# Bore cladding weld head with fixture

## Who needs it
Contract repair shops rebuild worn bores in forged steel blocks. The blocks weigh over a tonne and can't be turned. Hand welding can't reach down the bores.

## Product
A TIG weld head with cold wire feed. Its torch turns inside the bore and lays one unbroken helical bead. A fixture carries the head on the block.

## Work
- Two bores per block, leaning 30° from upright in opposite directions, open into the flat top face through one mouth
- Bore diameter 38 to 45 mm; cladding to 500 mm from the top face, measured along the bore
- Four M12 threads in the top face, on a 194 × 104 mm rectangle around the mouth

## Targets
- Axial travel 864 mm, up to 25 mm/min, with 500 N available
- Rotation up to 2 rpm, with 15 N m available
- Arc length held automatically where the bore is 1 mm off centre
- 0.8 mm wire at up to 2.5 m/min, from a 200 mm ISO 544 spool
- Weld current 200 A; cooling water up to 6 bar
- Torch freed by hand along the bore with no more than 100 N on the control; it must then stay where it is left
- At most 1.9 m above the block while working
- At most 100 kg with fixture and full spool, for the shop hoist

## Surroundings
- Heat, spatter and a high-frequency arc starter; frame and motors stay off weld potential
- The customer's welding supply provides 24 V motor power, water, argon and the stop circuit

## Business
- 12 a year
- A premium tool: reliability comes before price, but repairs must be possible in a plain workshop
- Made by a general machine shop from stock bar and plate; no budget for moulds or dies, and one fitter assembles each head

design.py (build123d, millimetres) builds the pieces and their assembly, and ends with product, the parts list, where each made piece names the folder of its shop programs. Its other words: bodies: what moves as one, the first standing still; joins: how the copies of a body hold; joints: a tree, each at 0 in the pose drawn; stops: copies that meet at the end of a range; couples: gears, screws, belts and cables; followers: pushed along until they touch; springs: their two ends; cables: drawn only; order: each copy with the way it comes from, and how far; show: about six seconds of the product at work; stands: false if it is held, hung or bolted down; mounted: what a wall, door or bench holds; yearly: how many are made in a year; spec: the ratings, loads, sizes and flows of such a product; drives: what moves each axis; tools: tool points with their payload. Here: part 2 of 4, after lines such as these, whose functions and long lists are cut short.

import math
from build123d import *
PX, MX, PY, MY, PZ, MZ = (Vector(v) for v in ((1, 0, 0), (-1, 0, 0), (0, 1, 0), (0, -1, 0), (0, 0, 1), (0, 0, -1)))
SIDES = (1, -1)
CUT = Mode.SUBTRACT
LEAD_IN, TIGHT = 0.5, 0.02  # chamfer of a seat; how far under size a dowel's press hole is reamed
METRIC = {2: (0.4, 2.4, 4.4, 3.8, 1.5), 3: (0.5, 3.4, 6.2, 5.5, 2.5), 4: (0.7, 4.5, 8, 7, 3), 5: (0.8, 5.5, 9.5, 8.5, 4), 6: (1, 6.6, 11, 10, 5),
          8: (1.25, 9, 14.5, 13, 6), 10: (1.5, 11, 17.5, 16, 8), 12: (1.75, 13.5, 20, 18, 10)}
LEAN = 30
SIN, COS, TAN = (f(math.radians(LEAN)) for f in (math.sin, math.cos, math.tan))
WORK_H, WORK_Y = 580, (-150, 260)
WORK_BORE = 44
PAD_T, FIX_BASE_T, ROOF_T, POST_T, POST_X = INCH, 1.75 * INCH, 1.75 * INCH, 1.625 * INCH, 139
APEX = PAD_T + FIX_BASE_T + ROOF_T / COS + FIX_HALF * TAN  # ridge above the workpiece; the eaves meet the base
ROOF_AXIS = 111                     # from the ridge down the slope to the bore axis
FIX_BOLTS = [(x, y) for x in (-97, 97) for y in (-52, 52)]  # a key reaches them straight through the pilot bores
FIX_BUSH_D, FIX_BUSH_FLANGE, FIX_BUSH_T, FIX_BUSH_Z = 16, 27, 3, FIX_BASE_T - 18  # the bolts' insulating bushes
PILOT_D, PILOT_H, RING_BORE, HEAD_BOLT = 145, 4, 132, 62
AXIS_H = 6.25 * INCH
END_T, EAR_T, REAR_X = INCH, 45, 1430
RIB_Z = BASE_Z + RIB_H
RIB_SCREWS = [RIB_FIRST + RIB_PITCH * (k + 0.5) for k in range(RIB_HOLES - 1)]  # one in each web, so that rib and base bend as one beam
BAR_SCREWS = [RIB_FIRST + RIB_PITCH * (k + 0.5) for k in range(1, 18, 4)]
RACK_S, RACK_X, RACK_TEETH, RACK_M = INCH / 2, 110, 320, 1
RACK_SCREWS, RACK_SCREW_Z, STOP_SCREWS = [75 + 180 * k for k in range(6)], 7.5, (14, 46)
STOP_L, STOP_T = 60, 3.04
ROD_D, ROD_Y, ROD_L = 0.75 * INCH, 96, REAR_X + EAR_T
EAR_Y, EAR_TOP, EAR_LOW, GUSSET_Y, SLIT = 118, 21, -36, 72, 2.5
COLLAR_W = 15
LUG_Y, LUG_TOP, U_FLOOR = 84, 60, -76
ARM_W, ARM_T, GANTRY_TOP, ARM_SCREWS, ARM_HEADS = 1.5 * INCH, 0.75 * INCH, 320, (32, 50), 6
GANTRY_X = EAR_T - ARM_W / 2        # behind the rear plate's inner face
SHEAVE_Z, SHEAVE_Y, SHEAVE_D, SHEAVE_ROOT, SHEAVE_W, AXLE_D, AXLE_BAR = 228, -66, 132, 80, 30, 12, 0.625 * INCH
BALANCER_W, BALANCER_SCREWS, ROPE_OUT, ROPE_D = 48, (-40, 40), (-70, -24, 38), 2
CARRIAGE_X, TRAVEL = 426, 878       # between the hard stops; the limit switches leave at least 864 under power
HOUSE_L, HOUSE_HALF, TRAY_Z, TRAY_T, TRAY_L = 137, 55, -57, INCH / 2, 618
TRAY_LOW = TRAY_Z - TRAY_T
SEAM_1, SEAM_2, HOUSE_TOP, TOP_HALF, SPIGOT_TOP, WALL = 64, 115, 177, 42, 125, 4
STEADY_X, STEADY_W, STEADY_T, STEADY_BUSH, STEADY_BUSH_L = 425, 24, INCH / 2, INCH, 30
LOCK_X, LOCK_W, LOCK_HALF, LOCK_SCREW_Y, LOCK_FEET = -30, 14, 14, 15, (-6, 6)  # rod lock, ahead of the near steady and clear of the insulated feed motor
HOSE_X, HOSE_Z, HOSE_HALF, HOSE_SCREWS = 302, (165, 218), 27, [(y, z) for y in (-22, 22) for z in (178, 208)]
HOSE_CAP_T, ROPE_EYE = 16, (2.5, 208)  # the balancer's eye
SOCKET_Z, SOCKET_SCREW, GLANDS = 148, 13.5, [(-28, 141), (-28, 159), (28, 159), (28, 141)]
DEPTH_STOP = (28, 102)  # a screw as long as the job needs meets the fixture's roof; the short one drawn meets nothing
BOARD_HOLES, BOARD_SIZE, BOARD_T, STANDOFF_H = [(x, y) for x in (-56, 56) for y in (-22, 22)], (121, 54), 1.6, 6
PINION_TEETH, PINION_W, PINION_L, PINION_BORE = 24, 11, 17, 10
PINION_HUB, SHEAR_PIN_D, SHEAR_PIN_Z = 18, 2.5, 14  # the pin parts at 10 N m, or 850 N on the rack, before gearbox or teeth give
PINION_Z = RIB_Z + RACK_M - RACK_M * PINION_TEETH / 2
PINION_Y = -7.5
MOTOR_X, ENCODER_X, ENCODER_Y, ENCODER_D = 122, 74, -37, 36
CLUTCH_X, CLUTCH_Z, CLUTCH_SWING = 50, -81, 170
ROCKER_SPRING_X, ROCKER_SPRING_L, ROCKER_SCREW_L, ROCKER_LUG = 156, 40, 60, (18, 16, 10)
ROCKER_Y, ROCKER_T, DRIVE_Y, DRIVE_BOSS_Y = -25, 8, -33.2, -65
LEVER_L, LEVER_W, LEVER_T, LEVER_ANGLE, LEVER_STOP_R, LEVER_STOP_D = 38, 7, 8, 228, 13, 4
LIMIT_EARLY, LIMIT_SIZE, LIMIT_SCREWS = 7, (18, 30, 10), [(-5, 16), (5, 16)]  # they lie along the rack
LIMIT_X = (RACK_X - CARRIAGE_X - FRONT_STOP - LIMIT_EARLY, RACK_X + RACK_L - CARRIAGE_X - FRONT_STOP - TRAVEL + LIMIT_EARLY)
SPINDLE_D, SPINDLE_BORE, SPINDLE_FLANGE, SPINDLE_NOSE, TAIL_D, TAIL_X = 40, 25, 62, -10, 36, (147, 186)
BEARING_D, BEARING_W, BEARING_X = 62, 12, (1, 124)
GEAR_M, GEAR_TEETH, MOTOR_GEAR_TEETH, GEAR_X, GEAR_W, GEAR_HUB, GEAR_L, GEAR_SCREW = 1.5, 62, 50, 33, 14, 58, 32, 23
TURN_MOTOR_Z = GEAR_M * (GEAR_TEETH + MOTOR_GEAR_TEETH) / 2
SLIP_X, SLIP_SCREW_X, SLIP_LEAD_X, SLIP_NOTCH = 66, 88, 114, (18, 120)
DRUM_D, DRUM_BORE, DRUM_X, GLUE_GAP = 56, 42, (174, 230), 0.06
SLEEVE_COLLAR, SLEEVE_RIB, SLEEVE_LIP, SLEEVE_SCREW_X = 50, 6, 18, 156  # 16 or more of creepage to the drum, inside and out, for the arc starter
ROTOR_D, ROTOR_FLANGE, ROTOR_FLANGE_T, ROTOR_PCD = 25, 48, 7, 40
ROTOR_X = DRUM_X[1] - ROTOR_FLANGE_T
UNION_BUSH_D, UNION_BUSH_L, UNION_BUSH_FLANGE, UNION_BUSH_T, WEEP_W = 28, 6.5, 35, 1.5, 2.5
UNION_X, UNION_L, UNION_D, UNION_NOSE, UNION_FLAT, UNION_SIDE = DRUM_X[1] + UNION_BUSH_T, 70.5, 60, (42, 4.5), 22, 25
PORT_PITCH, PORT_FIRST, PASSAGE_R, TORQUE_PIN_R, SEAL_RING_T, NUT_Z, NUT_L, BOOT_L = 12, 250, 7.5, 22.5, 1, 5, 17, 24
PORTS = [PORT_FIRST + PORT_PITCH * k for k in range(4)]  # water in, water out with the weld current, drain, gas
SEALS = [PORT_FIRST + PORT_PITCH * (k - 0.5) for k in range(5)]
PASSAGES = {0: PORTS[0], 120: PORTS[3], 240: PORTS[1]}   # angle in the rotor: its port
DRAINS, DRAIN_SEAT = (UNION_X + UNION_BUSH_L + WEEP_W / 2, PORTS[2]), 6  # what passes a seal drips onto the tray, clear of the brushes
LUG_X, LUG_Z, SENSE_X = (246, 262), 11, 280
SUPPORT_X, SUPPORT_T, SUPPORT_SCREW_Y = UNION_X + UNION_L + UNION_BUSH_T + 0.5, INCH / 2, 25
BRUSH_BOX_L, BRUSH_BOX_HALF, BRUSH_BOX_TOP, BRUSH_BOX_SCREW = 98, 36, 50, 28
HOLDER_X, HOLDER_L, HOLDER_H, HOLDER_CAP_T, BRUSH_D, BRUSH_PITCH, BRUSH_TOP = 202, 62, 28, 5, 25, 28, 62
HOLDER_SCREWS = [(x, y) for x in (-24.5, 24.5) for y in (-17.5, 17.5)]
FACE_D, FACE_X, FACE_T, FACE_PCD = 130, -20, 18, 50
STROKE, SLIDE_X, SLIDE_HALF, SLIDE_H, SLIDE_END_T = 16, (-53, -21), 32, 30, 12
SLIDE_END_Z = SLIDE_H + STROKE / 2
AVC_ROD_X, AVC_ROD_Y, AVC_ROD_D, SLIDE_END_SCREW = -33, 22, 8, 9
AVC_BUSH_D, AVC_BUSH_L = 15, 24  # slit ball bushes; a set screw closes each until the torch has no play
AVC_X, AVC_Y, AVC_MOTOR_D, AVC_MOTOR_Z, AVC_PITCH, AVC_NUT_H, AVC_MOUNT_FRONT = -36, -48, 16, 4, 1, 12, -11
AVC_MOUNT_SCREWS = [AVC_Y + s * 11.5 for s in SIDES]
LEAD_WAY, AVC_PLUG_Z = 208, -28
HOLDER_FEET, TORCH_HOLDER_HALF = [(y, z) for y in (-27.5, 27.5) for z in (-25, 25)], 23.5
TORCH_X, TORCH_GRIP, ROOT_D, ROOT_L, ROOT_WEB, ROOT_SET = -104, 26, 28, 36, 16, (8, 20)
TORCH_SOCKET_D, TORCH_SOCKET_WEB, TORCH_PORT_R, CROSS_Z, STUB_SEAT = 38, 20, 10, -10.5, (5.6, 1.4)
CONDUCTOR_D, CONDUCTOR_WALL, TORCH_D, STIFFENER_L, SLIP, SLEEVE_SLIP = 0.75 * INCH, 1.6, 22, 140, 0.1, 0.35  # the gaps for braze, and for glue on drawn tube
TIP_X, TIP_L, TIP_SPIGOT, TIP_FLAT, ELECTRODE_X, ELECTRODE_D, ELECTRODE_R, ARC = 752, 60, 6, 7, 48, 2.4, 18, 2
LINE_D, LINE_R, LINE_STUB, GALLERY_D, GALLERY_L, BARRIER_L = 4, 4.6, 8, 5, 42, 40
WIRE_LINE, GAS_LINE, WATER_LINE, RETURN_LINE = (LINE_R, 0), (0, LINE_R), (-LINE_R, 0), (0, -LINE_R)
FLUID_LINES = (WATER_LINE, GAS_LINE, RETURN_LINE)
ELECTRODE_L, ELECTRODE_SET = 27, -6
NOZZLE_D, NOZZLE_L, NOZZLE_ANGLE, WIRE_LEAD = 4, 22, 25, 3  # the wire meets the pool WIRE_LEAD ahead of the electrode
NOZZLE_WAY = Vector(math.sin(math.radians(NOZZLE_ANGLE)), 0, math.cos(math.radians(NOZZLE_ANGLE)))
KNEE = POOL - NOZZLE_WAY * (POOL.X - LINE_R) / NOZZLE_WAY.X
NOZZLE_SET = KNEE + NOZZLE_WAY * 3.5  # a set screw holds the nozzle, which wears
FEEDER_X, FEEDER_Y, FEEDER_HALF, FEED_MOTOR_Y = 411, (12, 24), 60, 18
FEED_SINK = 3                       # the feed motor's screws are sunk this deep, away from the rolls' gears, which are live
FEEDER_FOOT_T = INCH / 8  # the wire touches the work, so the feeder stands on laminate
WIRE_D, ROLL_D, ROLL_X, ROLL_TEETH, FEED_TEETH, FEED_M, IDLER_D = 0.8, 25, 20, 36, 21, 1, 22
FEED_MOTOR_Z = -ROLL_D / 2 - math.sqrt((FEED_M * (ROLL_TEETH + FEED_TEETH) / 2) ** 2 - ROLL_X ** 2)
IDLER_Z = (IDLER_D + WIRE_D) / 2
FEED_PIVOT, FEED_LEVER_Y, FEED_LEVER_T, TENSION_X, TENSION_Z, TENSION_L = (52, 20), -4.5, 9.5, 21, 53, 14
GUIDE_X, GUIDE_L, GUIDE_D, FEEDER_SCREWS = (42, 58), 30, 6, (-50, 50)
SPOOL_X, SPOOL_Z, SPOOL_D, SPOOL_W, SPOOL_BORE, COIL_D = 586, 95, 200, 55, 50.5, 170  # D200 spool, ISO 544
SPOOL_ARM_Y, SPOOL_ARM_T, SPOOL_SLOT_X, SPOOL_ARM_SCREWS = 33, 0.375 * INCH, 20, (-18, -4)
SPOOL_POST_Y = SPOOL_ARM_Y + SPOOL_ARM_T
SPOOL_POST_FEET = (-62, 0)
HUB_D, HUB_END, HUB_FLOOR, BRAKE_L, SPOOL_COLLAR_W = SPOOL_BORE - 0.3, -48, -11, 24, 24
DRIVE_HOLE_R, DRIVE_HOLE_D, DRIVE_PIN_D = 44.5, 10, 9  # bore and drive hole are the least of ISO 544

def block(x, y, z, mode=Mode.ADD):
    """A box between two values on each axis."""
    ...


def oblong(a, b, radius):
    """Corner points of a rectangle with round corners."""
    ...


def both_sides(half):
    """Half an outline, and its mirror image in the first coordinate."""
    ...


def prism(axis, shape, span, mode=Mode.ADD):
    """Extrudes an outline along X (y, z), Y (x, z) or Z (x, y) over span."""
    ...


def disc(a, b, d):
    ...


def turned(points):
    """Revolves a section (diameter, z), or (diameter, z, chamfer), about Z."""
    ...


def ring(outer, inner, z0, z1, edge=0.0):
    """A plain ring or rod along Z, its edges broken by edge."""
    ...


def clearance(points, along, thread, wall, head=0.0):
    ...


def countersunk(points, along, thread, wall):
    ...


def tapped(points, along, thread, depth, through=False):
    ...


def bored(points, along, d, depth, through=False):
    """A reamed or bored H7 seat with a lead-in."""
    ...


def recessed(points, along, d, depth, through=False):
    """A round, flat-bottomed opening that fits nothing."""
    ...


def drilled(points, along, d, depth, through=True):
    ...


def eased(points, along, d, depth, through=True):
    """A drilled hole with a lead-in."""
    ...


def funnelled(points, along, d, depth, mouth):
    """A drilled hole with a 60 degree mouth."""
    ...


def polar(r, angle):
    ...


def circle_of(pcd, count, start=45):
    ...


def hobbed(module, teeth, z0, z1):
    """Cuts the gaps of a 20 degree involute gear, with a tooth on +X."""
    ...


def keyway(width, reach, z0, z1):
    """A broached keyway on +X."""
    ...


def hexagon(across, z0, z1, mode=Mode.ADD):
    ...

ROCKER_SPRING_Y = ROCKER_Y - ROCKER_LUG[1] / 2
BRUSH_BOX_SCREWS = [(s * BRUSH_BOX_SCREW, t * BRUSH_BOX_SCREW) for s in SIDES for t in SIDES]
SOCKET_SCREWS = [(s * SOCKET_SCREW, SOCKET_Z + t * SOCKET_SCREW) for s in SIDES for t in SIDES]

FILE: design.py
def make_rack_pinion():
    tip = RACK_M * (PINION_TEETH + 2)
    with BuildPart() as pinion:
        turned([(PINION_BORE, 0, LEAD_IN), (tip, 0, 0.3), (tip, PINION_W, 0.3), (PINION_HUB, PINION_W), (PINION_HUB, PINION_L, 0.3), (PINION_BORE, PINION_L, LEAD_IN)])
        hobbed(RACK_M, PINION_TEETH, 0, PINION_W)
        bored([(0, -PINION_HUB / 2, SHEAR_PIN_Z)], PY, SHEAR_PIN_D, PINION_HUB, True)
    return pinion.part


# ================================================================ spindle, commutators, union
def make_spindle():
    seat, relief, flange, tail = SPINDLE_D + 0.01, TAIL_X[0], SPINDLE_FLANGE - 0.1, TAIL_D - 0.04
    with BuildPart() as spindle:
        turned([(SPINDLE_BORE, SPINDLE_NOSE, 1), (flange, SPINDLE_NOSE, LEAD_IN), (flange, -1), (46, -1), (46, BEARING_X[0]),
                (seat, BEARING_X[0]), (seat, BEARING_X[0] + BEARING_W), (SPINDLE_D, BEARING_X[0] + BEARING_W + 1), (SPINDLE_D, relief, 1), (tail, relief),
                (tail, TAIL_X[1], LEAD_IN), (SPINDLE_BORE, TAIL_X[1], 1)])
        tapped([(-SPINDLE_D / 2, 0, GEAR_X + GEAR_SCREW)], PX, 5, 8, True)
        tapped([(*p, SPINDLE_NOSE) for p in circle_of(FACE_PCD, 4)], PZ, 4, 9, True)
        eased([(SPINDLE_D / 2, 0, SLIP_LEAD_X)], MX, 9, 9)
        for s in SIDES:
            tapped([(s * TAIL_D / 2, 0, SLEEVE_SCREW_X)], MX * s, 4, 6, True)
    return spindle.part


def make_spindle_gear():
    """Driven by a countersunk screw through its hub, whose thread is in the spindle."""
    tip = GEAR_M * (GEAR_TEETH + 2)
    with BuildPart() as gear:
        turned([(SPINDLE_D + 0.04, 0, LEAD_IN), (tip, 0, 0.3), (tip, GEAR_W, 0.3), (GEAR_HUB, GEAR_W), (GEAR_HUB, GEAR_L, LEAD_IN), (SPINDLE_D + 0.04, GEAR_L, LEAD_IN)])
        hobbed(GEAR_M, GEAR_TEETH, 0, GEAR_W)
        countersunk([(-GEAR_HUB / 2, 0, GEAR_SCREW)], PX, 5, 10)
    return gear.part


def make_motor_gear():
    tip = GEAR_M * (MOTOR_GEAR_TEETH + 2)
    with BuildPart() as gear:
        turned([(12, 0, LEAD_IN), (tip, 0, 0.3), (tip, GEAR_W, 0.3), (24, GEAR_W), (24, 20.5, 0.3), (12, 20.5, LEAD_IN)])
        hobbed(GEAR_M, MOTOR_GEAR_TEETH, 0, GEAR_W)
        keyway(4, 7.8, 0, 20.5)
        tapped([(-12, 0, 17.4)], PX, 4, 6.5, True)
    return gear.part


def make_insulating_sleeve():
    """Bonded into the drum; the two come off the spindle together, so that nut, bearings, gear and slip ring can follow."""
    tail, rib = TAIL_X[1] - TAIL_X[0] + 0.5, DRUM_X[0] - TAIL_X[0]
    length = TAIL_X[1] + SLEEVE_LIP - TAIL_X[0]
    with BuildPart() as sleeve:
        turned([(TAIL_D, 0, LEAD_IN), (SLEEVE_COLLAR, 0, LEAD_IN), (SLEEVE_COLLAR, rib - SLEEVE_RIB), (DRUM_D, rib - SLEEVE_RIB), (DRUM_D, rib), (DRUM_BORE - GLUE_GAP, rib),
                (DRUM_BORE - GLUE_GAP, length, LEAD_IN), (SPINDLE_BORE, length), (SPINDLE_BORE, tail), (TAIL_D, tail)])
        for s in SIDES:
            countersunk([(s * SLEEVE_COLLAR / 2, 0, SLEEVE_SCREW_X - TAIL_X[0])], MX * s, 4, 7.5)
    return sleeve.part


def make_current_drum():
    length, step, seat = DRUM_X[1] - DRUM_X[0], TAIL_X[1] + SLEEVE_LIP - DRUM_X[0] + 0.5, ROTOR_X - DRUM_X[0]
    with BuildPart() as drum:
        turned([(DRUM_BORE, 0, LEAD_IN), (DRUM_D, 0, LEAD_IN), (DRUM_D, length, LEAD_IN), (ROTOR_FLANGE, length, LEAD_IN), (ROTOR_FLANGE, seat), (30, seat), (30, step), (DRUM_BORE, step)])
        tapped([(*p, seat) for p in circle_of(ROTOR_PCD, 6, 30)], MZ, 3, 8)
    return drum.part


def make_union_rotor():
    length = SUPPORT_X - 0.5 - ROTOR_X
    with BuildPart() as rotor:
        turned([(0, 0), (ROTOR_FLANGE - 0.03, 0, 0.3), (ROTOR_FLANGE - 0.03, ROTOR_FLANGE_T, 0.3), (ROTOR_D, ROTOR_FLANGE_T), (ROTOR_D, length, 1), (0, length)])
        drilled([(0, 0, 0)], PZ, 4.5, length / 2, False)
        drilled([(0, 0, length)], MZ, 4.5, length / 2 + 1, False)
        clearance([(*p, ROTOR_FLANGE_T) for p in circle_of(ROTOR_PCD, 6, 30)], MZ, 3, ROTOR_FLANGE_T, 3.2)
        for angle, port in PASSAGES.items():
            drilled([(*polar(PASSAGE_R, angle), 0)], PZ, 5, port - ROTOR_X + 2, False)
            tapped([(*polar(PASSAGE_R, angle), 0)], PZ, 6, 7.5)
            eased([(*polar(ROTOR_D / 2, angle), port - ROTOR_X)], -Vector(polar(1, angle)), 3.5, ROTOR_D / 2 - PASSAGE_R, False)  # the O-rings slide over these
    return rotor.part


def make_union_body():
    """Rides on the rotor in two bushes; a pin in rubber keeps it from turning. The O-rings are squeezed 20 %."""
    bore, weep, rear = ROTOR_D + 0.3, UNION_BUSH_L + WEEP_W, UNION_L - UNION_BUSH_L
    grooves = sorted([(x - UNION_X, 2.65, ROTOR_D + 3.2) for x in SEALS] + [(x - UNION_X, 4, ROTOR_D + 4) for x in PORTS], reverse=True)
    inside = [p for z, w, d in grooves for p in ((bore, z + w / 2), (d, z + w / 2), (d, z - w / 2), (bore, z - w / 2))]
    with BuildPart() as body:
        turned([(UNION_BUSH_D, 0, LEAD_IN), (UNION_NOSE[0], 0, LEAD_IN), UNION_NOSE, (UNION_D, UNION_NOSE[1], LEAD_IN), (UNION_D, UNION_L, LEAD_IN), (UNION_BUSH_D, UNION_L, LEAD_IN),
                (UNION_BUSH_D, rear), (bore, rear, LEAD_IN), *inside, (bore, weep, LEAD_IN), (UNION_BUSH_D, weep)])
        block((-UNION_D, -UNION_FLAT), (-UNION_D, UNION_D), (0, UNION_L), CUT)
        block((-UNION_D, UNION_D), (UNION_SIDE, UNION_D), (0, UNION_L), CUT)
        tapped([(-UNION_FLAT, 0, x - UNION_X) for x in PORTS], PX, 6, 6.5)
        drilled([(-UNION_FLAT, 0, x - UNION_X) for x in PORTS], PX, 3.5, UNION_FLAT - bore / 2 + 0.5)
        tapped([(-LUG_Z, UNION_SIDE, x - UNION_X) for x in LUG_X], MY, 5, 10)
        tapped([(-LUG_Z, UNION_SIDE, SENSE_X - UNION_X)], MY, 3, 6.5)
        recessed([(UNION_D / 2, 0, x - UNION_X) for x in DRAINS], MX, LINE_D + SLIP, DRAIN_SEAT)
        drilled([(UNION_D / 2, 0, x - UNION_X) for x in DRAINS], MX, WEEP_W, (UNION_D - UNION_BUSH_D) / 2 + 0.3)
        bored([(TORQUE_PIN_R, 0, UNION_L)], MZ, 6 - TIGHT, 9)
    return body.part


DRAIN_TUBE = (LINE_D, 0.5, 20)


def make_drain_tube():
    return tube(*DRAIN_TUBE)


def make_union_support():
    with BuildPart() as support:
        prism("X", both_sides([(42, TRAY_Z), (42, -34), (22, UNION_FLAT)]), (0, SUPPORT_T))
        tapped([(SUPPORT_T, 0, 0)], MX, 6, SUPPORT_T, True)
        bored([(0, 0, -TORQUE_PIN_R)], PX, 10, SUPPORT_T, True)
        tapped([(SUPPORT_T / 2, s * SUPPORT_SCREW_Y, TRAY_Z) for s in SIDES], PZ, 5, 14.5)
    return support.part


def make_brush_housing():
    middle = HOLDER_X - HOUSE_L
    with BuildPart() as housing:
        block((0, BRUSH_BOX_L), (-BRUSH_BOX_HALF, BRUSH_BOX_HALF), (-BRUSH_BOX_HALF, BRUSH_BOX_TOP))
        recessed([(0, 0, 0)], PX, 61, BRUSH_BOX_L / 2, True)
        recessed([(BRUSH_BOX_L, 0, 0)], MX, 61, BRUSH_BOX_L / 2, True)
        recessed([(BRUSH_BOX_L, *p) for p in BRUSH_BOX_SCREWS], MX, 9.5, BRUSH_BOX_L / 2)
        clearance([(0, *p) for p in BRUSH_BOX_SCREWS], PX, 5, BRUSH_BOX_L / 2)
        recessed([(middle + s * BRUSH_PITCH / 2, 0, BRUSH_BOX_TOP) for s in SIDES], MZ, BRUSH_D + 0.5, 24, True)
        tapped([(middle + x, y, BRUSH_BOX_TOP) for x, y in HOLDER_SCREWS], MZ, 4, 13.5)
    return housing.part


def make_brush_holder():
    with BuildPart() as holder:
        block((-HOLDER_L / 2, HOLDER_L / 2), (-UNION_FLAT, UNION_FLAT), (0, HOLDER_H))
        bored([(s * BRUSH_PITCH / 2, 0, HOLDER_H) for s in SIDES], MZ, BRUSH_D + 0.1, HOLDER_H, True)
        clearance([(*p, HOLDER_H) for p in HOLDER_SCREWS], MZ, 4, HOLDER_H)
    return holder.part


def make_brush_cap():
    with BuildPart() as cap:
        block((-HOLDER_L / 2, HOLDER_L / 2), (-UNION_FLAT, UNION_FLAT), (0, HOLDER_CAP_T))
        clearance([(*p, HOLDER_CAP_T) for p in HOLDER_SCREWS], MZ, 4, HOLDER_CAP_T)
        drilled([(s * BRUSH_PITCH / 2, 0, HOLDER_CAP_T) for s in SIDES], MZ, 12, HOLDER_CAP_T)  # the pigtails' lugs pass
    return cap.part


def coil(outer, wire, fitted):
    with BuildPart() as spring:
        ring(outer, outer - 2 * wire, 0, fitted)
    return spring.part


# outer diameter, wire, fitted length
BRUSH_SPRING, TENSION_SPRING, BRAKE_SPRING = (16, 1.2, BRUSH_BOX_TOP + HOLDER_H - BRUSH_TOP), (8.5, 1.5, TENSION_L), (12.4, 2, BRAKE_L)
ROCKER_SPRING = (14, 2.5, ROCKER_SPRING_L)


def make_rocker_spring():
    return coil(*ROCKER_SPRING)


def make_brush_spring():
    return coil(*BRUSH_SPRING)


def make_tension_spring():
    return coil(*TENSION_SPRING)


def make_brake_spring():
    return coil(*BRAKE_SPRING)


# ================================================================ arc gap slide
SLIDE_END_SCREWS = [(s * SLIDE_END_SCREW, t * (SLIDE_END_Z + SLIDE_END_T / 2)) for s in SIDES for t in SIDES]
AVC_BUSHES = [(s * AVC_ROD_Y, t * (SLIDE_H - AVC_BUSH_L / 2)) for t in SIDES for s in SIDES]


def make_face_plate():
    floor = SPINDLE_NOSE - FACE_X
    with BuildPart() as plate:
        turned([(28, 0, 1), (FACE_D, 0, 2), (FACE_D, FACE_T, LEAD_IN), (SPINDLE_FLANGE, FACE_T, LEAD_IN), (SPINDLE_FLANGE, floor), (28, floor)])
        clearance([(*p, 0) for p in circle_of(FACE_PCD, 4)], PZ, 4, floor, 4.5)
        clearance([(-z, y, FACE_T) for y, z in SLIDE_END_SCREWS], MZ, 5, FACE_T, 6)
        tapped([(0, y, 0) for y in AVC_MOUNT_SCREWS], PZ, 3, 9.5)
        with BuildSketch():  # groove for the slide motor's lead
            SlotCenterPoint(polar(30, LEAD_WAY + 90), polar(52, LEAD_WAY + 90), 4)
        extrude(amount=4, mode=CUT)
    return plate.part


def make_slide_end():
    depth = 28
    with BuildPart() as end:
        prism("Z", [(0, -SLIDE_HALF), (0, SLIDE_HALF), (-depth, SLIDE_HALF, 5), (-depth, -SLIDE_HALF, 5)], (-SLIDE_END_T / 2, SLIDE_END_T / 2))
        bored([(AVC_ROD_X - FACE_X, s * AVC_ROD_Y, SLIDE_END_T / 2) for s in SIDES], MZ, AVC_ROD_D, SLIDE_END_T, True)
        tapped([(0, s * SLIDE_END_SCREW, 0) for s in SIDES], MX, 5, 10)
        tapped([(-depth, s * AVC_ROD_Y, 0) for s in SIDES], PX, 4, depth + AVC_ROD_X - FACE_X - 3, True)
    return end.part


def make_slide():
    ear = SLIDE_H - AVC_NUT_H
    with BuildPart() as slide:
        prism("X", [(SLIDE_HALF, -SLIDE_H), (SLIDE_HALF, SLIDE_H), (AVC_Y - 8, SLIDE_H), (AVC_Y - 8, ear), (-SLIDE_HALF, ear, 4.2), (-SLIDE_HALF, -SLIDE_H)], SLIDE_X)
        prism("X", oblong((-13, 13), (-20, 20), 12), SLIDE_X, CUT)
        bored([(AVC_ROD_X, s * AVC_ROD_Y, SLIDE_H) for s in SIDES], MZ, AVC_BUSH_D, 2 * SLIDE_H, True)
        tapped([(SLIDE_X[0], *p) for p in AVC_BUSHES], PX, 4, AVC_ROD_X - SLIDE_X[0] - AVC_BUSH_D / 2 + 0.4, True)
        bored([(AVC_X, AVC_Y, SLIDE_H)], MZ, 10, AVC_NUT_H, True)
        tapped([(SLIDE_X[0], *p) for p in HOLDER_FEET], PX, 4, 9.5)
    return slide.part


def make_slide_nut():
    with BuildPart() as nut:
        ring(10.03, 0, 0, AVC_NUT_H, LEAD_IN)
        tapped([(0, 0, AVC_NUT_H)], MZ, 6, AVC_NUT_H, True)
    return nut.part


def make_slide_motor_mount():
    with BuildPart() as mount:
        block((AVC_MOUNT_FRONT, FACE_X - AVC_X), (-14.5, 14.5), (-8, 4))
        bored([(0, 0, -8)], PZ, AVC_MOTOR_D, 8)
        drilled([(0, 0, 0)], PZ, 7, 4)
        clearance([(*p, 4) for p in motor_holes(AVC_MOTOR)], MZ, 2, 4, 2.2)
        clearance([(AVC_MOUNT_FRONT, y - AVC_Y, -AVC_MOTOR_Z) for y in AVC_MOUNT_SCREWS], PX, 3, FACE_X - AVC_X - AVC_MOUNT_FRONT)
    return mount.part


def make_torch_holder():
    foot, nose, half = SLIDE_X[0] - TORCH_X, -TORCH_GRIP, TORCH_HOLDER_HALF
    with BuildPart() as holder:
        block((foot - 12, foot), (-SLIDE_HALF, SLIDE_HALF), (-SLIDE_H, SLIDE_H))
        prism("X", oblong((-half, half), (-44, 26), 4), (nose, foot - 12))
        prism("Y", oblong((TORCH_SOCKET_WEB + 1, foot - 13), (-18, 11), 6), (-half, half), CUT)  # window for a spanner on the hose nuts
        bored([(nose, 0, 0)], PX, TORCH_SOCKET_D, TORCH_GRIP + TORCH_SOCKET_WEB)
        recessed([(foot, 0, 0)], MX, 32, foot - TORCH_SOCKET_WEB, True)
        clearance([(foot - 12, *p) for p in HOLDER_FEET], PX, 4, 12)
        clearance([(-x, 0, 26) for x in ROOT_SET], MZ, 5, 26 - TORCH_SOCKET_D / 2 + 0.5)
    return holder.part


# ================================================================ torch: z runs from the root's rear face to the tip, the electrode points along +x
def outward(line, r):
    """The point at radius r beyond one of the torch's lines."""
    return line[0] * r / LINE_R, line[1] * r / LINE_R


def make_torch_socket():
    """Takes the hoses, 14 apart, and stays in the holder. The torch plugs in: its tubes through O-rings, its current through the clamped root."""
    outer, web = TORCH_SOCKET_D - GLUE_GAP, TORCH_SOCKET_WEB
    with BuildPart() as socket:
        turned([(0, -web), (outer, -web, LEAD_IN), (outer, TORCH_GRIP, LEAD_IN), (ROOT_D, TORCH_GRIP, LEAD_IN), (ROOT_D, 0), (0, 0)])
        drilled([(*WIRE_LINE, 0)], MZ, LINE_D + SLIP, web)
        for line in FLUID_LINES:
            recessed([(*line, 0)], MZ, *STUB_SEAT)
            drilled([(*line, 0)], MZ, LINE_D + SLIP, 1 - CROSS_Z, False)
            tapped([(*outward(line, TORCH_PORT_R), -web)], PZ, 6, 8)
            mouth, inward = (*outward(line, outer / 2), CROSS_Z), -Vector(outward(line, 1))
            drilled([mouth], inward, 3.3, outer / 2 - LINE_R, False)
            tapped([mouth], inward, 4, 5.6)  # for its plug
        tapped([(outer / 2, 0, z) for z in ROOT_SET], MX, 5, (outer - ROOT_D) / 2 + 0.5, True)
    return socket.part


def make_torch_root():
    """Goes on last; the tubes find the lead-ins inside, and are brazed into those of the rear face."""
    with BuildPart() as root:
        turned([(0, 0), (ROOT_D - 0.04, 0, LEAD_IN), (ROOT_D - 0.04, ROOT_L, LEAD_IN), (CONDUCTOR_D + SLIP, ROOT_L, LEAD_IN), (CONDUCTOR_D + SLIP, ROOT_WEB), (0, ROOT_WEB)])
        block((ROOT_D / 2 - 1, ROOT_D), (-10, 10), (ROOT_SET[0] - 5, ROOT_SET[1] + 5), CUT)
        for z, along in ((0, PZ), (ROOT_WEB, MZ)):
            eased([(*p, z) for p in (*FLUID_LINES, WIRE_LINE)], along, LINE_D + SLIP, ROOT_WEB / 2)
    return root.part


def tube(outer, wall, length):
    with BuildPart() as piece:
        ring(outer, outer - 2 * wall, 0, length)
    return piece.part


# outer diameter, wall, length
CONDUCTOR = (CONDUCTOR_D, CONDUCTOR_WALL, TIP_X + TIP_SPIGOT - ROOT_WEB)
FEED_TUBE = (LINE_D, 0.5, LINE_STUB + TIP_X + TIP_SPIGOT)
WATER_TUBE = (LINE_D, 0.5, LINE_STUB + TIP_X + GALLERY_L - 3)
TORCH_SLEEVE = (TORCH_D, (TORCH_D - CONDUCTOR_D - SLEEVE_SLIP) / 2, TIP_X + TIP_SPIGOT - BARRIER_L - ROOT_L)
STIFFENER = (ROOT_D, (ROOT_D - TORCH_D - SLEEVE_SLIP - 0.05) / 2, STIFFENER_L)
RETURN_STUB = (LINE_D, 0.5, LINE_STUB + ROOT_WEB)


def make_torch_conductor():
    return tube(*CONDUCTOR)


def make_feed_tube():
    return tube(*FEED_TUBE)


def make_water_tube():
    return tube(*WATER_TUBE)


def make_return_stub():
    return tube(*RETURN_STUB)


def make_torch_sleeve():
    return tube(*TORCH_SLEEVE)


def make_torch_stiffener():
    return tube(*STIFFENER)


def make_torch_head():
    """No wider than the conductor, so that the sleeves go on after brazing."""
    spigot = CONDUCTOR_D - 2 * CONDUCTOR_WALL - SLIP
    with BuildPart() as head:
        turned([(0, 0), (spigot, 0, 0.3), (spigot, TIP_SPIGOT), (CONDUCTOR_D, TIP_SPIGOT), (CONDUCTOR_D, TIP_L, 1), (0, TIP_L)])
        block((TIP_FLAT, TORCH_D), (-TORCH_D, TORCH_D), (ELECTRODE_X - 8, TIP_L), CUT)
        drilled([(*WATER_LINE, 0)], PZ, GALLERY_D, GALLERY_L, False)
        drilled([(*GAS_LINE, 0)], PZ, LINE_D + SLIP, ELECTRODE_X, False)
        drilled([(*WIRE_LINE, 0)], PZ, LINE_D + SLIP, KNEE.Z + 1.5, False)
        drilled([tuple(KNEE + NOZZLE_WAY * 16)], -NOZZLE_WAY, NOZZLE_D + SLIP, 16, False)
        tapped([(NOZZLE_SET.X, -CONDUCTOR_D / 2, NOZZLE_SET.Z)], PY, 3, CONDUCTOR_D / 2 - 1, True)
        tapped([(TIP_FLAT, 0, ELECTRODE_X)], MX, 8, 6.5)  # seat of the cup; the gas comes in below its thread
        drilled([(-CONDUCTOR_D / 2, 0, ELECTRODE_X)], PX, ELECTRODE_D + 0.05, 8)
        tapped([(ELECTRODE_SET, 0, TIP_L)], MZ, 3, TIP_L - ELECTRODE_X - 0.6, True)
    return head.part


# ================================================================ wire feeder and spool holder
def make_feeder_foot():
    with BuildPart() as foot:
        prism("Z", oblong((-FEEDER_HALF - 2, FEEDER_HALF + 2), (-10, 10), 2), (0, FEEDER_FOOT_T))
        clearance([(x, 0, FEEDER_FOOT_T) for x in FEEDER_SCREWS], MZ, 4, FEEDER_FOOT_T)
    return foot.part


def make_feeder_body():
    (y0, y1), foot = FEEDER_Y, TRAY_Z + FEEDER_FOOT_T
    with BuildPart() as body:
        prism("Y", both_sides([(FEEDER_HALF, foot), (FEEDER_HALF, 28, 6), (24, 40)]), FEEDER_Y)
        for s in SIDES:
            block(tuple(s * x for x in GUIDE_X), (-6, y0), (-6, 6))
            bored([(s * GUIDE_X[1], 0, 0)], MX * s, GUIDE_D, GUIDE_X[1] - GUIDE_X[0], True)
        recessed([(0, y1, FEED_MOTOR_Z)], MY, 38.4, y1 - FEED_MOTOR_Y)
        bored([(0, y0, FEED_MOTOR_Z)], PY, 16, FEED_MOTOR_Y - y0, True)
        recessed([(x, y0, FEED_MOTOR_Z + z) for x, z in circle_of(28, 4)], PY, 7, FEED_SINK)
        countersunk([(x, y0 + FEED_SINK, FEED_MOTOR_Z + z) for x, z in circle_of(28, 4)], PY, 3, FEED_MOTOR_Y - y0 - FEED_SINK)
        tapped([(s * ROLL_X, y0, -ROLL_D / 2) for s in SIDES], PY, 6, y1 - y0, True)
        tapped([(s * FEED_PIVOT[0], y0, FEED_PIVOT[1]) for s in SIDES], PY, 4, y1 - y0, True)
        tapped([(x, (y0 + y1) / 2, foot) for x in FEEDER_SCREWS], PZ, 4, 11.5)
    return body.part


ROLL_Y, ROLL_GEAR_Y = (-3.8, FEEDER_Y[0] - 0.2), 5
ROLL_VEE = [(ROLL_D, -WIRE_D * math.tan(math.radians(30))), (ROLL_D - 2 * WIRE_D, 0), (ROLL_D, WIRE_D * math.tan(math.radians(30)))]


def make_feed_roll():
    """The wire wedges in a 60 degree vee, half its height deep."""
    tip = FEED_M * (ROLL_TEETH + 2)
    with BuildPart() as roll:
        turned([(12, ROLL_Y[0], LEAD_IN), (ROLL_D, ROLL_Y[0], 0.3), *ROLL_VEE, (ROLL_D, ROLL_GEAR_Y, 0.6),
                (tip, ROLL_GEAR_Y, 0.3), (tip, ROLL_Y[1], 0.3), (12, ROLL_Y[1], LEAD_IN)])
        hobbed(FEED_M, ROLL_TEETH, ROLL_GEAR_Y, ROLL_Y[1])
    return roll.part


def make_feed_pinion():
    tip = FEED_M * (FEED_TEETH + 2)
    with BuildPart() as pinion:
        turned([(6, -2, LEAD_IN), (14, -2, 0.3), (14, ROLL_GEAR_Y), (tip, ROLL_GEAR_Y, 0.3), (tip, 11.5, 0.3), (6, 11.5, LEAD_IN)])
        hobbed(FEED_M, FEED_TEETH, ROLL_GEAR_Y, 11.5)
        tapped([(-7, 0, 1.5)], PX, 3, 4.6, True)
    return pinion.part


def make_feed_lever():
    half = FEED_LEVER_T / 2
    with BuildPart() as lever:
        prism("Y", [(61, 13.5, 4), (61, 26, 4), (TENSION_X, 44, 4.2), (TENSION_X, 59, 2), (11, 59, 2), (11, 3, 5), (27, 3)], (-half, half))
        bored([(FEED_PIVOT[0], half, FEED_PIVOT[1])], MY, 8, FEED_LEVER_T, True)
        bored([(ROLL_X, half, IDLER_Z)], MY, 7, FEED_LEVER_T, True)
        clearance([(TENSION_X, 0, TENSION_Z)], MX, 4, TENSION_X - 11)
    return lever.part


def make_lever_post():
    shoulder = FEEDER_Y[0] - FEED_LEVER_Y - 0.1
    with BuildPart() as post:
        turned([(4.5, 0), (12, 0, 0.3), (12, shoulder), (7.96, shoulder), (7.96, shoulder + FEED_LEVER_T + 0.2, 0.3), (4.5, shoulder + FEED_LEVER_T + 0.2)])
    return post.part


def make_idler_pin():
    with BuildPart() as pin:
        turned([(0, 0), (7.03, 0, LEAD_IN), (7.03, FEED_LEVER_T), (8.005, FEED_LEVER_T), (8.005, FEED_LEVER_T + 8), (10.5, FEED_LEVER_T + 8), (10.5, FEED_LEVER_T + 9.2, 0.3), (0, FEED_LEVER_T + 9.2)])
    return pin.part


def make_wire_guide():
    with BuildPart() as guide:
        turned([(0, 0), (8, 0, LEAD_IN), (8, 5), (GUIDE_D + 0.02, 5), (GUIDE_D + 0.02, GUIDE_L, 1.2), (0, GUIDE_L)])
        drilled([(0, 0, 0)], PZ, 4.1, 4, False)  # seat of the liner
        drilled([(0, 0, 0)], PZ, 2.5, GUIDE_L - 7, False)
        funnelled([(0, 0, GUIDE_L)], MZ, 1.2, 8, 2.8)  # catches the wire's curled end as it leaves the rolls
    return guide.part


def make_spool_post():
    with BuildPart() as post:
        prism("Y", [(-74, TRAY_Z), (32, TRAY_Z), (32, 20, 4), (-74, 20, 4)], (SPOOL_POST_Y, HOUSE_HALF))
        with BuildSketch(Plane.XZ.offset(-HOUSE_HALF)):
            with Locations(*[(s * SPOOL_SLOT_X, SPOOL_ARM_SCREWS[0] + 13) for s in SIDES]):  # the arm is raised to change the spool
                SlotCenterToCenter(36, 6.6, rotation=90)
        extrude(amount=HOUSE_HALF - SPOOL_POST_Y, mode=CUT)
        tapped([(x, (SPOOL_POST_Y + HOUSE_HALF) / 2, TRAY_Z) for x in SPOOL_POST_FEET], PZ, 5, 14.5)
    return post.part


SPOOL_ARM_BOLTS = [(s * SPOOL_SLOT_X, z) for s in SIDES for z in SPOOL_ARM_SCREWS]


def make_spool_arm():
    with BuildPart() as arm:
        prism("Y", [(-32, -30), (32, -30), (32, 70), (18, SPOOL_Z + 18, 14), (-18, SPOOL_Z + 18, 14), (-32, 70)], (0, SPOOL_ARM_T))
        with BuildSketch(Plane.XZ):
            with Locations(*[(s * SPOOL_SLOT_X, 46) for s in SIDES]):
                SlotCenterToCenter(30, 8, rotation=90)
        extrude(amount=-SPOOL_ARM_T, mode=CUT)
        tapped([(x, SPOOL_ARM_T, z) for x, z in SPOOL_ARM_BOLTS], MY, 6, SPOOL_ARM_T, True)
        bored([(0, SPOOL_ARM_T, SPOOL_Z)], MY, 11, SPOOL_ARM_T, True)
    return arm.part


AXLE_STEP, AXLE_END = SPOOL_ARM_Y - HUB_FLOOR - 2, SPOOL_ARM_Y - HUB_END + 3


def make_spool_axle():
    """Takes a D100 spool (ISO 544: bore 16.5, 43 to 45 wide) in place of the hub; its step is shorter than both, so that the brake washer bears on either."""
    with BuildPart() as axle:
        turned([(0, -9), (10.97, -9, LEAD_IN), (10.97, 0), (AXLE_BAR, 0), (AXLE_BAR, AXLE_STEP, LEAD_IN), (8, AXLE_STEP), (8, AXLE_END, 1), (0, AXLE_END)])
        tapped([(0, 0, -9)], PZ, 6, 16)
    return axle.part

def make_spool_hub():
    top = SPOOL_ARM_Y - 1
    with BuildPart() as hub:
        turned([(36, HUB_END, 1), (HUB_D, HUB_END, 1), (HUB_D, SPOOL_W / 2), (102, SPOOL_W / 2), (102, top, LEAD_IN), (18, top, LEAD_IN), (18, HUB_FLOOR, LEAD_IN), (36, HUB_FLOOR)])
        bored([(0, DRIVE_HOLE_R, top)], MZ, 6, top - SPOOL_W / 2, True)
    return hub.part


def make_spool_drive_pin():
    with BuildPart() as pin:
        turned([(0, -18), (DRIVE_PIN_D, -18, 1), (DRIVE_PIN_D, 0), (6.03, 0), (6.03, 4.4, LEAD_IN), (0, 4.4)])
    return pin.part


def make_spool_collar():
    with BuildPart() as collar:
        turned([(40, 0, LEAD_IN), (66, 0, 1), (66, SPOOL_COLLAR_W, 1), (HUB_D + 0.2, SPOOL_COLLAR_W, 1), (HUB_D + 0.2, 3), (40, 3)])
        for s in SIDES:
            tapped([(0, s * 33, SPOOL_COLLAR_W / 2)], MY * s, 4, 8.2, True)
    return collar.part


def make_filter_board():
    with BuildPart() as board:
        with BuildSketch():
            Rectangle(*BOARD_SIZE)
            with Locations(*BOARD_HOLES):
                Circle(1.6, mode=CUT)
        extrude(amount=BOARD_T)
    return board.part


# ================================================================ bought parts
def make_workpiece():
    """The sample block: two slanted bores, each meeting a cross hole."""
    mouth, cross_z = Vector(-ROOF_AXIS * COS, 0, WORK_H + APEX - ROOF_AXIS * SIN), WORK_H - 248
    with BuildPart() as work:
        prism("Y", [(-420, 0), (402, 0), (402, 302), (295, 302, 8), (295, WORK_H), (-283, WORK_H), (-283, 338, 8), (-420, 338)], WORK_Y)
        for s in SIDES:
            recessed([(s * mouth.X, 0, mouth.Z)], Vector(s * SIN, 0, -COS), WORK_BORE, 845)
            recessed([(s * 152, WORK_Y[0], cross_z)], PY, 98, 215)
            tapped([(s * 250, -20, WORK_H)], MZ, 12, 25)
        drilled([(5, WORK_Y[0], WORK_H - 52)], PY, 14, 60, False)
        tapped([(*p, WORK_H) for p in FIX_BOLTS], MZ, 12, 28)
    return work.part


def make_screw(kind, d, length):
    """ISO 4762 cap, ISO 7380 button, ISO 10642 countersunk or ISO 4026 set screw."""
    pitch, _, _, head, key = METRIC[d]
    top, key, crown = {"Cap": (d, key, [(d, 0), (head, 0), (head, d, 0.1 * d)]),
                       "Button": (0.55 * d, key - 0.5, [(d, 0), (1.9 * d, 0), (1.9 * d, 0.1 * d), (1.5 * d, 0.35 * d), (0.8 * d, 0.55 * d)]),
                       "Flat": (0, key - 0.5, [(d, -0.62 * d), (2.24 * d, 0)]),
                       "Set": (0, d / 2, [(d, 0)])}[kind]
    with BuildPart() as screw:
        turned([(0, -length), (d, -length, 0.6 * pitch), *crown, (0, top)])
        hexagon(key, top - 0.45 * d, top, CUT)
    return screw.part


def make_ring(outer, inner, length, edge=0.0):
    """Washers, shims, plain bushes, dowel pins and the electrode."""
    with BuildPart() as part:
        ring(outer, inner, 0, length, edge)
    return part.part


def make_turned(points):
    with BuildPart() as part:
        turned(points)
    return part.part


def make_nut(d, across, height, collar=0.0):
    with BuildPart() as nut:
        hexagon(across, 0, height)
        if collar:
            ring(across - 0.8, d, height, height + collar)
        drilled([(0, 0, 0)], PZ, d, height)
    return nut.part


def make_knurled(d, collar, head, under, height, shank=0.0):
    """A thumb screw or, without a shank, a knurled nut."""
    with BuildPart() as knob:
        turned([*([(0, -shank), (d, -shank, 0.5)] if shank else []), (d, 0), (collar, 0), (collar, under), (head, under, 0.5), (head, height, 0.5), (0 if shank else d, height)])
        with Locations((0, 0, (under + height) / 2)), PolarLocations(head / 2, 24):
            Box(0.7, 0.7, height - under, rotation=(0, 0, 45), mode=CUT)
    return knob.part


def make_standoff(d, across, height, stud, deep):
    with BuildPart() as standoff:
        hexagon(across, 0, height)
        ring(d, 0, -stud, 0)
        recessed([(0, 0, height)], MZ, d, deep)
    return standoff.part


def make_fitting(d, stud, across, tail, length, bore):
    """Hose tail, push-in fitting or gland: thread, hexagon and a round end."""
    with BuildPart() as fitting:
        hexagon(across, 0, 4)
        turned([(0, -stud), (d, -stud, 0.5), (d, 0), (tail, 0), (tail, length, 0.12 * tail), (0, length)])
        drilled([(0, 0, length)], MZ, bore, length + stud)
    return fitting.part


def make_hose_nut():
    """The union nut of a torch hose, with the ferrule that is crimped on the hose and on the power hose's braid."""
    with BuildPart() as nut:
        hexagon(9, 0, 7)
        ring(7.5, 0, 7, NUT_L)
        recessed([(0, 0, 0)], PZ, 6, 6)
        drilled([(0, 0, 0)], PZ, 3, NUT_L)
    return nut.part


def make_shoulder_screw(length):
    """ISO 7379, shoulder 8, thread M6."""
    with BuildPart() as screw:
        turned([(0, -length - 11), (6, -length - 11, 0.6), (6, -length), (7.98, -length), (7.98, 0), (13, 0), (13, 5.5, 0.5), (0, 5.5)])
        hexagon(4, 2.5, 5.5, CUT)
    return screw.part


def make_lug(hole, width, thickness, barrel, length):
    """A ring terminal; the wire leaves along +X."""
    with BuildPart() as lug:
        prism("Z", disc(0, 0, width), (0, thickness))
        block((0, length / 2 + 1), (-barrel / 2, barrel / 2), (0, thickness))
        prism("X", disc(0, barrel / 2 + 0.1, barrel), (length / 2, length))
        recessed([(length, 0, barrel / 2 + 0.1)], MX, 0.72 * barrel, length / 2 - 2)
        drilled([(0, 0, 0)], PZ, hole, thickness)
    return lug.part


# hole, width, thickness, barrel, length
BRUSH_LUG, SENSE_LUG = (5.3, 11, 2, 7.5, 22), (3.2, 6, 0.8, 3.6, 12)


def make_clamping_lever():
    with BuildPart() as lever:
        turned([(0, -25), (5, -25, 0.5), (5, 0), (10, 0), (10, 4), (14, 4), (12.5, 20, 1), (0, 20)])
        prism("Y", [(0, 10), (45, 24, 2), (45, 30, 2), (0, 18)], (-4, 4))
    return lever.part


def make_balancer():
    with BuildPart() as balancer:
        turned([(16, 0, LEAD_IN), (SHEAVE_D, 0, 3), (SHEAVE_D, BALANCER_W - 2, 3), (56, BALANCER_W - 2), (52, BALANCER_W), (16, BALANCER_W, LEAD_IN)])
        prism("X", disc(*ROPE_OUT[1:], 10), (ROPE_OUT[0], ROPE_OUT[0] + 20))
        recessed([ROPE_OUT], PX, ROPE_D + 1, 10)
        recessed([(0, y, 0) for y in BALANCER_SCREWS], PZ, 6, 15)
    return balancer.part


def make_limit_switch():
    """Hangs from z = 0; it senses downward at its origin."""
    width, length, height = LIMIT_SIZE
    with BuildPart() as switch:
        prism("Z", oblong((-width / 2, width / 2), (-width / 2, length - width / 2), 1), (-height, 0))
        clearance([(*p, -height) for p in LIMIT_SCREWS], PZ, 3, height, 3.5)
    return switch.part


def make_micro_plug():
    with BuildPart() as plug:
        block((-2, 3), (-1.5 - TIGHT, 1.5 + TIGHT), (-3.5, 3.5))
    return plug.part


def make_eye_bolt(d=8, stud=13):
    with BuildPart() as eye:
        turned([(0, -stud), (d, -stud, 0.75), (d, 0), (2.5 * d, 0), (2.5 * d, d / 3), (3, 0.75 * d), (0, 0.75 * d)])
        with Locations(Location((0, 0, EYE_H * d / 8), (90, 0, 0))):
            Torus(1.75 * d, d / 2)
    return eye.part


EYE_H, SHACKLE_L, LIFT_RING_R = 18, 43, 35.5


def make_shackle():
    with BuildPart() as shackle:
        with BuildLine():
            Line((-SHACKLE_L, 10), (-10, 10))
            CenterArc((-10, 0), 10, 90, -180)
            Line((-10, -10), (-SHACKLE_L, -10))
        with BuildSketch(Plane((-SHACKLE_L, 10, 0), z_dir=PX)):
            Circle(3)
        sweep()
        for s in SIDES:
            prism("Y", disc(-SHACKLE_L, 0, 15), (s * 6.5, s * 13.5))
        recessed([(-SHACKLE_L, 13.5, 0)], MY, 6, 27, True)
    return shackle.part


def make_torus(radius, cord):
    with BuildPart() as torus:
        Torus(radius, cord / 2)
    return torus.part


def make_bearing_ring(inner, bore, outside, width):
    middle = bore + 0.3 * (outside - bore)
    lip = outside - 0.35 * (outside - bore)
    return make_ring(middle, bore, width) if inner else make_turned(
        [(middle + 0.1, 0.4), (lip, 0.4), (lip, 0), (outside, 0, 0.3), (outside, width, 0.3), (lip, width), (lip, width - 0.4), (middle + 0.1, width - 0.4)])


def make_lock_nut():
    with BuildPart() as nut:
        turned([(SPINDLE_D, 0), (50, 0), (58, 2), (58, 9), (SPINDLE_D, 9)])
        with Locations((0, 0, 4.5)), PolarLocations(29, 4):
            Box(5, 6, 9, mode=CUT)
    return nut.part


# gearhead diameter and length, motor diameter and length, pilot, shaft, bolt circle, its thread and holes
TRAVEL_MOTOR, ENCODER = (40, 52, 54, 50, 20, 10, 32, 4, 4), (ENCODER_D, 20, ENCODER_D - 0.4, 66, 18, 10, 28, 3, 3)
TURN_MOTOR, FEED_MOTOR = (42, 48, 36, 52, 25, 12, 35, 4, 4), (38, 26, 37, 34, 16, 6, 28, 3, 4)
AVC_MOTOR = (AVC_MOTOR_D - 0.02, 18, AVC_MOTOR_D - 0.2, 24, 0, 6, 13, 2, 4)
MOTOR_THREAD, MOTOR_END = 8, ROCKER_Y - ROCKER_T - TRAVEL_MOTOR[1] - TRAVEL_MOTOR[3]


def motor_holes(sizes):
    return circle_of(sizes[6], sizes[8], 45 if sizes[8] == 4 else 150)


def make_motor(sizes):
    gear_d, gear_l, can_d, can_l, pilot, shaft, _, thread, count = sizes
    with BuildPart() as motor:
        turned([(0, -gear_l - can_l), (can_d, -gear_l - can_l, 1), (can_d, -gear_l), (gear_d, -gear_l), (gear_d, 0, 0.4), (0, 0)])
        if pilot:
            ring(pilot - 0.02, 0, 0, 2)
        recessed([(*p, 0) for p in motor_holes(sizes)], MZ, thread, MOTOR_THREAD)
        recessed([(0, 0, 2)], MZ, shaft + 0.06, 12)
        if sizes is TRAVEL_MOTOR:  # its socket
            ring(12, 0, -gear_l - can_l - 10, -gear_l - can_l)
        if sizes is AVC_MOTOR:  # its socket
            block((AVC_MOTOR_D / 2 - 2, AVC_MOTOR_D), (-1.5, 1.5), (AVC_PLUG_Z - 3.5, AVC_PLUG_Z + 3.5), CUT)
    return motor.part


def make_motor_shaft(d, length, key=None, flat=0.0, pinned=False):
    """The output of a gearmotor, with its parallel key (width, reach, length) on +X, a flat on -X or a cross hole along Y."""
    with BuildPart() as shaft:
        turned([(0, -9.9), (d - 0.01, -9.9), (d - 0.01, length, 0.4), (0, length)])
        if key:
            block((0, key[1]), (0.01 - key[0] / 2, key[0] / 2 - 0.01), (length - 1 - key[2], length - 1))
        if flat:
            block((-d, -flat), (-d, d), (length - 14, length), CUT)
        if pinned:
            drilled([(0, -d / 2, length - SHEAR_PIN_Z)], PY, SHEAR_PIN_D, d)
    return shaft.part


def make_slip_ring_rotor():
    with BuildPart() as rotor:
        turned([(SPINDLE_D + 0.05, 0), (56, 0), (56, 7), (48, 7), (48, 40), (SPINDLE_D + 0.05, 40)])
        tapped([(-28, 0, 3.5)], PX, 4, 8.5, True)
    return rotor.part


def make_slip_ring_stator():
    with BuildPart() as stator:
        ring(72, 48.1, 7.2, 38, 1)
        block((-6, 6), (30, 40), (SLIP_SCREW_X - SLIP_X - 6, SLIP_SCREW_X - SLIP_X + 6))
        recessed([(0, 40, SLIP_SCREW_X - SLIP_X)], MY, 4, 8)
    return stator.part


def make_brush():
    with BuildPart() as brush:
        ring(BRUSH_D, 0, 20, BRUSH_TOP, LEAD_IN)
        ring(BRUSH_SPRING[0] - 2 * BRUSH_SPRING[1] - 0.2, 0, BRUSH_TOP, BRUSH_TOP + 5)  # neck for the spring
        prism("X", disc(0, 0, DRUM_D), (-BRUSH_D, BRUSH_D), CUT)
    return brush.part


def make_socket():
    with BuildPart() as socket:
        prism("Z", oblong((-17.5, 17.5), (-17.5, 17.5), 4), (0, 2.5))
        ring(25.6, 0, -9, 20)
        clearance([(y, z - SOCKET_Z, 2.5) for y, z in SOCKET_SCREWS], MZ, 3, 2.5)
        recessed([(0, 0, -9)], PZ, 20, 6)
    return socket.part


def make_spool():
    half = SPOOL_W / 2
    with BuildPart() as spool:
        turned([(SPOOL_BORE, -half), (SPOOL_D, -half), (SPOOL_D, 3 - half), (104, 3 - half), (104, half - 4), (SPOOL_D, half - 4), (SPOOL_D, half), (SPOOL_BORE, half)])
        with BuildSketch(Plane.XY.offset(half)):  # the ribbed flange
            Circle(SPOOL_D / 2 - 3)
            Circle(52, mode=CUT)
            with PolarLocations(SPOOL_D / 3, 24):
                Rectangle(SPOOL_D / 2, 2, mode=CUT)
        extrude(amount=-1.5, mode=CUT)
        with BuildSketch(Plane.XY.offset(-half)):  # the latticed flange
            Circle(SPOOL_D / 2 - 3)
            Circle(52, mode=CUT)
            for angle in (45, -45):
                with Locations(Rot(0, 0, angle)), GridLocations(18, 0, 10, 1):
                    Rectangle(2, SPOOL_D, mode=CUT)
        extrude(amount=1.2, mode=CUT)
        with BuildSketch(Plane.XY.offset(-half), Plane.XY.offset(half - 24)):  # the cored hub
            Circle(46)
            Circle(SPOOL_BORE / 2 + 3, mode=CUT)
            with PolarLocations(38, 8):
                Rectangle(24, 2, mode=CUT)
        extrude(amount=24, mode=CUT)
        prism("Z", disc(0, DRIVE_HOLE_R, 14), (half - 24, half))
        recessed([(0, DRIVE_HOLE_R, half)], MZ, DRIVE_HOLE_D, 20)
    return spool.part


# ================================================================ where things are
def at(frame, point, z=PZ, x=None):
    return frame * Location(Plane(point, x_dir=x, z_dir=z))


def lengthwise(frame, x, y=0.0, z=0.0):
    """A turned piece along the rods; its +X points toward the spine."""
    return at(frame, (x, y, z), PX, MZ)


def turning(angle):
    return Vector(math.cos(math.radians(angle)), 0, math.sin(math.radians(angle)))


def rack_phase(x):
    return turning(-math.degrees((RACK_X + math.pi * RACK_M / 2 - CARRIAGE_X - x) % (math.pi * RACK_M) / (RACK_M * PINION_TEETH / 2)))


def roll_phase(side):
    line = math.degrees(math.atan2(-ROLL_D / 2 - FEED_MOTOR_Z, side * ROLL_X))
    return turning(line + 180 - (270 - line) * FEED_TEETH / ROLL_TEETH + 180 / ROLL_TEETH)


FIX = Pos(0, 0, WORK_H)
FIX_BASE = FIX * Pos(0, 0, PAD_T)
POSTS = [FIX_BASE * Rot(0, 0, a) * Pos(POST_X, 0, FIX_BASE_T) for a in (180, 0)]
ROOFS = [FIX * Rot(0, 0, a) * Pos(0, 0, APEX) * Rot(0, LEAN, 0) for a in (180, 0)]
HEAD = at(ROOFS[0], (ROOF_AXIS, 0, 0), MX, PZ)
REAR = HEAD * Pos(REAR_X, 0, 0)
GANTRY = REAR * Pos(GANTRY_X, 0, 0)
SHACKLE = GANTRY * Pos(-6.9, 0, GANTRY_TOP + EYE_H)
BALANCER = at(GANTRY, (0, LUG_Y, SHEAVE_Z), MY, PX)
ARMS = [GANTRY * Rot(0, 0, a) * Pos(0, LUG_Y, EAR_TOP) for a in (0, 180)]
COLLARS = [lengthwise(REAR, -COLLAR_W, s * ROD_Y) for s in SIDES]
CAR = HEAD * Pos(CARRIAGE_X, 0, 0)
BLOCKS = [CAR * Pos(x, y, 0) * Rot(*turn) for x, y, turn in ((0, ROD_Y, (0, 0, 0)), (HOUSE_L, ROD_Y, (0, 180, 0)), (0, -ROD_Y, (180, 0, 0)), (HOUSE_L, -ROD_Y, (0, 0, 180)))]
STEADIES = [CAR * Pos(STEADY_X, s * ROD_Y, 0) * Rot(90 - 90 * s, 0, 0) for s in SIDES]
LOCK = STEADIES[0] * Pos(LOCK_X, 0, 0)
PINIONS = [at(CAR, (x, PINION_Y, PINION_Z), MY, rack_phase(x)) for x in (MOTOR_X, ENCODER_X)]
LEVER = at(CAR, (CLUTCH_X, DRIVE_BOSS_Y - 0.6, CLUTCH_Z), MY, turning(LEVER_ANGLE))
ROCKER_SEAT = CAR * Pos(ROCKER_SPRING_X, ROCKER_SPRING_Y, TRAY_LOW - ROCKER_SCREW_L)
LIMITS = [at(CAR, (x, -RACK_S, TRAY_LOW), PZ, MY) for x in LIMIT_X]
LIMIT_LEADS = [Vector(x + LIMIT_SIZE[0] / 2, LIMIT_SIZE[0] / 2 - RACK_S, TRAY_LOW - LIMIT_SIZE[2] / 2) for x in LIMIT_X]
ROPE_END = at(CAR, (HOSE_X + HOSE_CAP_T, *ROPE_EYE), PX, PZ)
MOTOR_GEAR = lengthwise(CAR, GEAR_X, 0, TURN_MOTOR_Z) * Rot(0, 0, 180 / MOTOR_GEAR_TEETH)
ROTOR = lengthwise(CAR, ROTOR_X)
LUGS = [at(CAR, (x, UNION_SIDE, LUG_Z), PY, PZ) for x in (*LUG_X, SENSE_X)]
UNION_TAILS = [at(CAR, (x, 0, UNION_FLAT + SEAL_RING_T), PZ, PY) for x in PORTS]
ROTOR_TAILS = [at(ROTOR, (*polar(PASSAGE_R, a), -SEAL_RING_T), MZ, Vector(polar(1, a + 90))) for a in PASSAGES]
HOLDER = CAR * Pos(HOLDER_X, 0, BRUSH_BOX_TOP)
SLIDE_ENDS = [CAR * Rot(a, 0, 0) * Pos(FACE_X, 0, SLIDE_END_Z + SLIDE_END_T / 2) for a in (0, 180)]
AVC = CAR * Pos(AVC_X, AVC_Y, AVC_MOTOR_Z)
TORCH = at(CAR, (TORCH_X, 0, 0), MX, PZ)
TIP = TORCH * Pos(0, 0, TIP_X)
SOCKET_TAILS = [at(TORCH, (*outward(line, TORCH_PORT_R), -TORCH_SOCKET_WEB - SEAL_RING_T), MZ, Vector(outward(line, 1)).cross(PZ)) for line in FLUID_LINES]
FEEDER = CAR * Pos(FEEDER_X, 0, 0)
FEED_PINION = at(FEEDER, (0, 0, FEED_MOTOR_Z), PY, MZ)
ROLLS = [at(FEEDER, (s * ROLL_X, 0, -ROLL_D / 2), PY, roll_phase(s)) for s in SIDES]
IDLERS = [at(FEEDER, (s * ROLL_X, 0, IDLER_Z), PY, PX) for s in SIDES]
LEVER_OUT = FEED_LEVER_Y - FEED_LEVER_T
SPOOL_FOOT = CAR * Pos(SPOOL_X, 0, 0)
SPOOL = at(SPOOL_FOOT, (0, 0, SPOOL_Z), PY, PX)
BRAKE = at(SPOOL_FOOT, (0, HUB_FLOOR - 1, SPOOL_Z), MY, PX)
STOP = at(CAR, (0, *DEPTH_STOP), MX)
BOARD = CAR * Pos(HOUSE_L / 2, 0, SPIGOT_TOP + STANDOFF_H)
WASHER_T = {4: 0.8, 5: 1.2, 6: 1.6, 8: 1.6, 12: 2.5}


def seats(frame, points, along):
    return [at(frame, p, -along) for p in points]


def each(frames, points, along):
    return [seat for frame in frames for seat in seats(frame, points, along)]


def each_side(frame, points, along):
    """Seats on the +y side, and their mirror images."""
    return seats(frame, points, along) + seats(frame, [(x, -y, z) for x, y, z in points], Vector(along.X, -along.Y, along.Z))


# what the screws do: (body, kind, thread, length, seats); those that turn with a shaft, the pivots' and all plugs go in with sealing thread locker
SCREWS = {
    "fixture": ("frame", "Cap", 12, 80, seats(FIX_BASE, [(*p, FIX_BUSH_Z + FIX_BUSH_T + WASHER_T[12]) for p in FIX_BOLTS], MZ)),
    "head": ("frame", "Cap", 8, 40, seats(HEAD, [(END_T, s * HEAD_BOLT, t * HEAD_BOLT) for s in SIDES for t in SIDES], MX)),
    "rib": ("frame", "Cap", 5, 25, seats(HEAD, [(END_T + x, 0, 5.5 - AXIS_H) for x in RIB_SCREWS], PZ)),
    "rack bar": ("frame", "Cap", 4, 16, seats(HEAD, [(END_T + x, 0, RIB_Z + RACK_S - 4.5) for x in BAR_SCREWS], MZ)),
    "rack": ("frame", "Cap", 4, 20, seats(HEAD, [(RACK_X + x, RACK_S / 2 - 4.5, RIB_Z + RACK_SCREW_Z) for x in RACK_SCREWS], MY)),
    "rack end": ("frame", "Button", 3, 10, seats(HEAD, [(RACK_X + x, -1.5 * RACK_S - STOP_T, RIB_Z + RACK_SCREW_Z) for x in STOP_SCREWS], PY)),
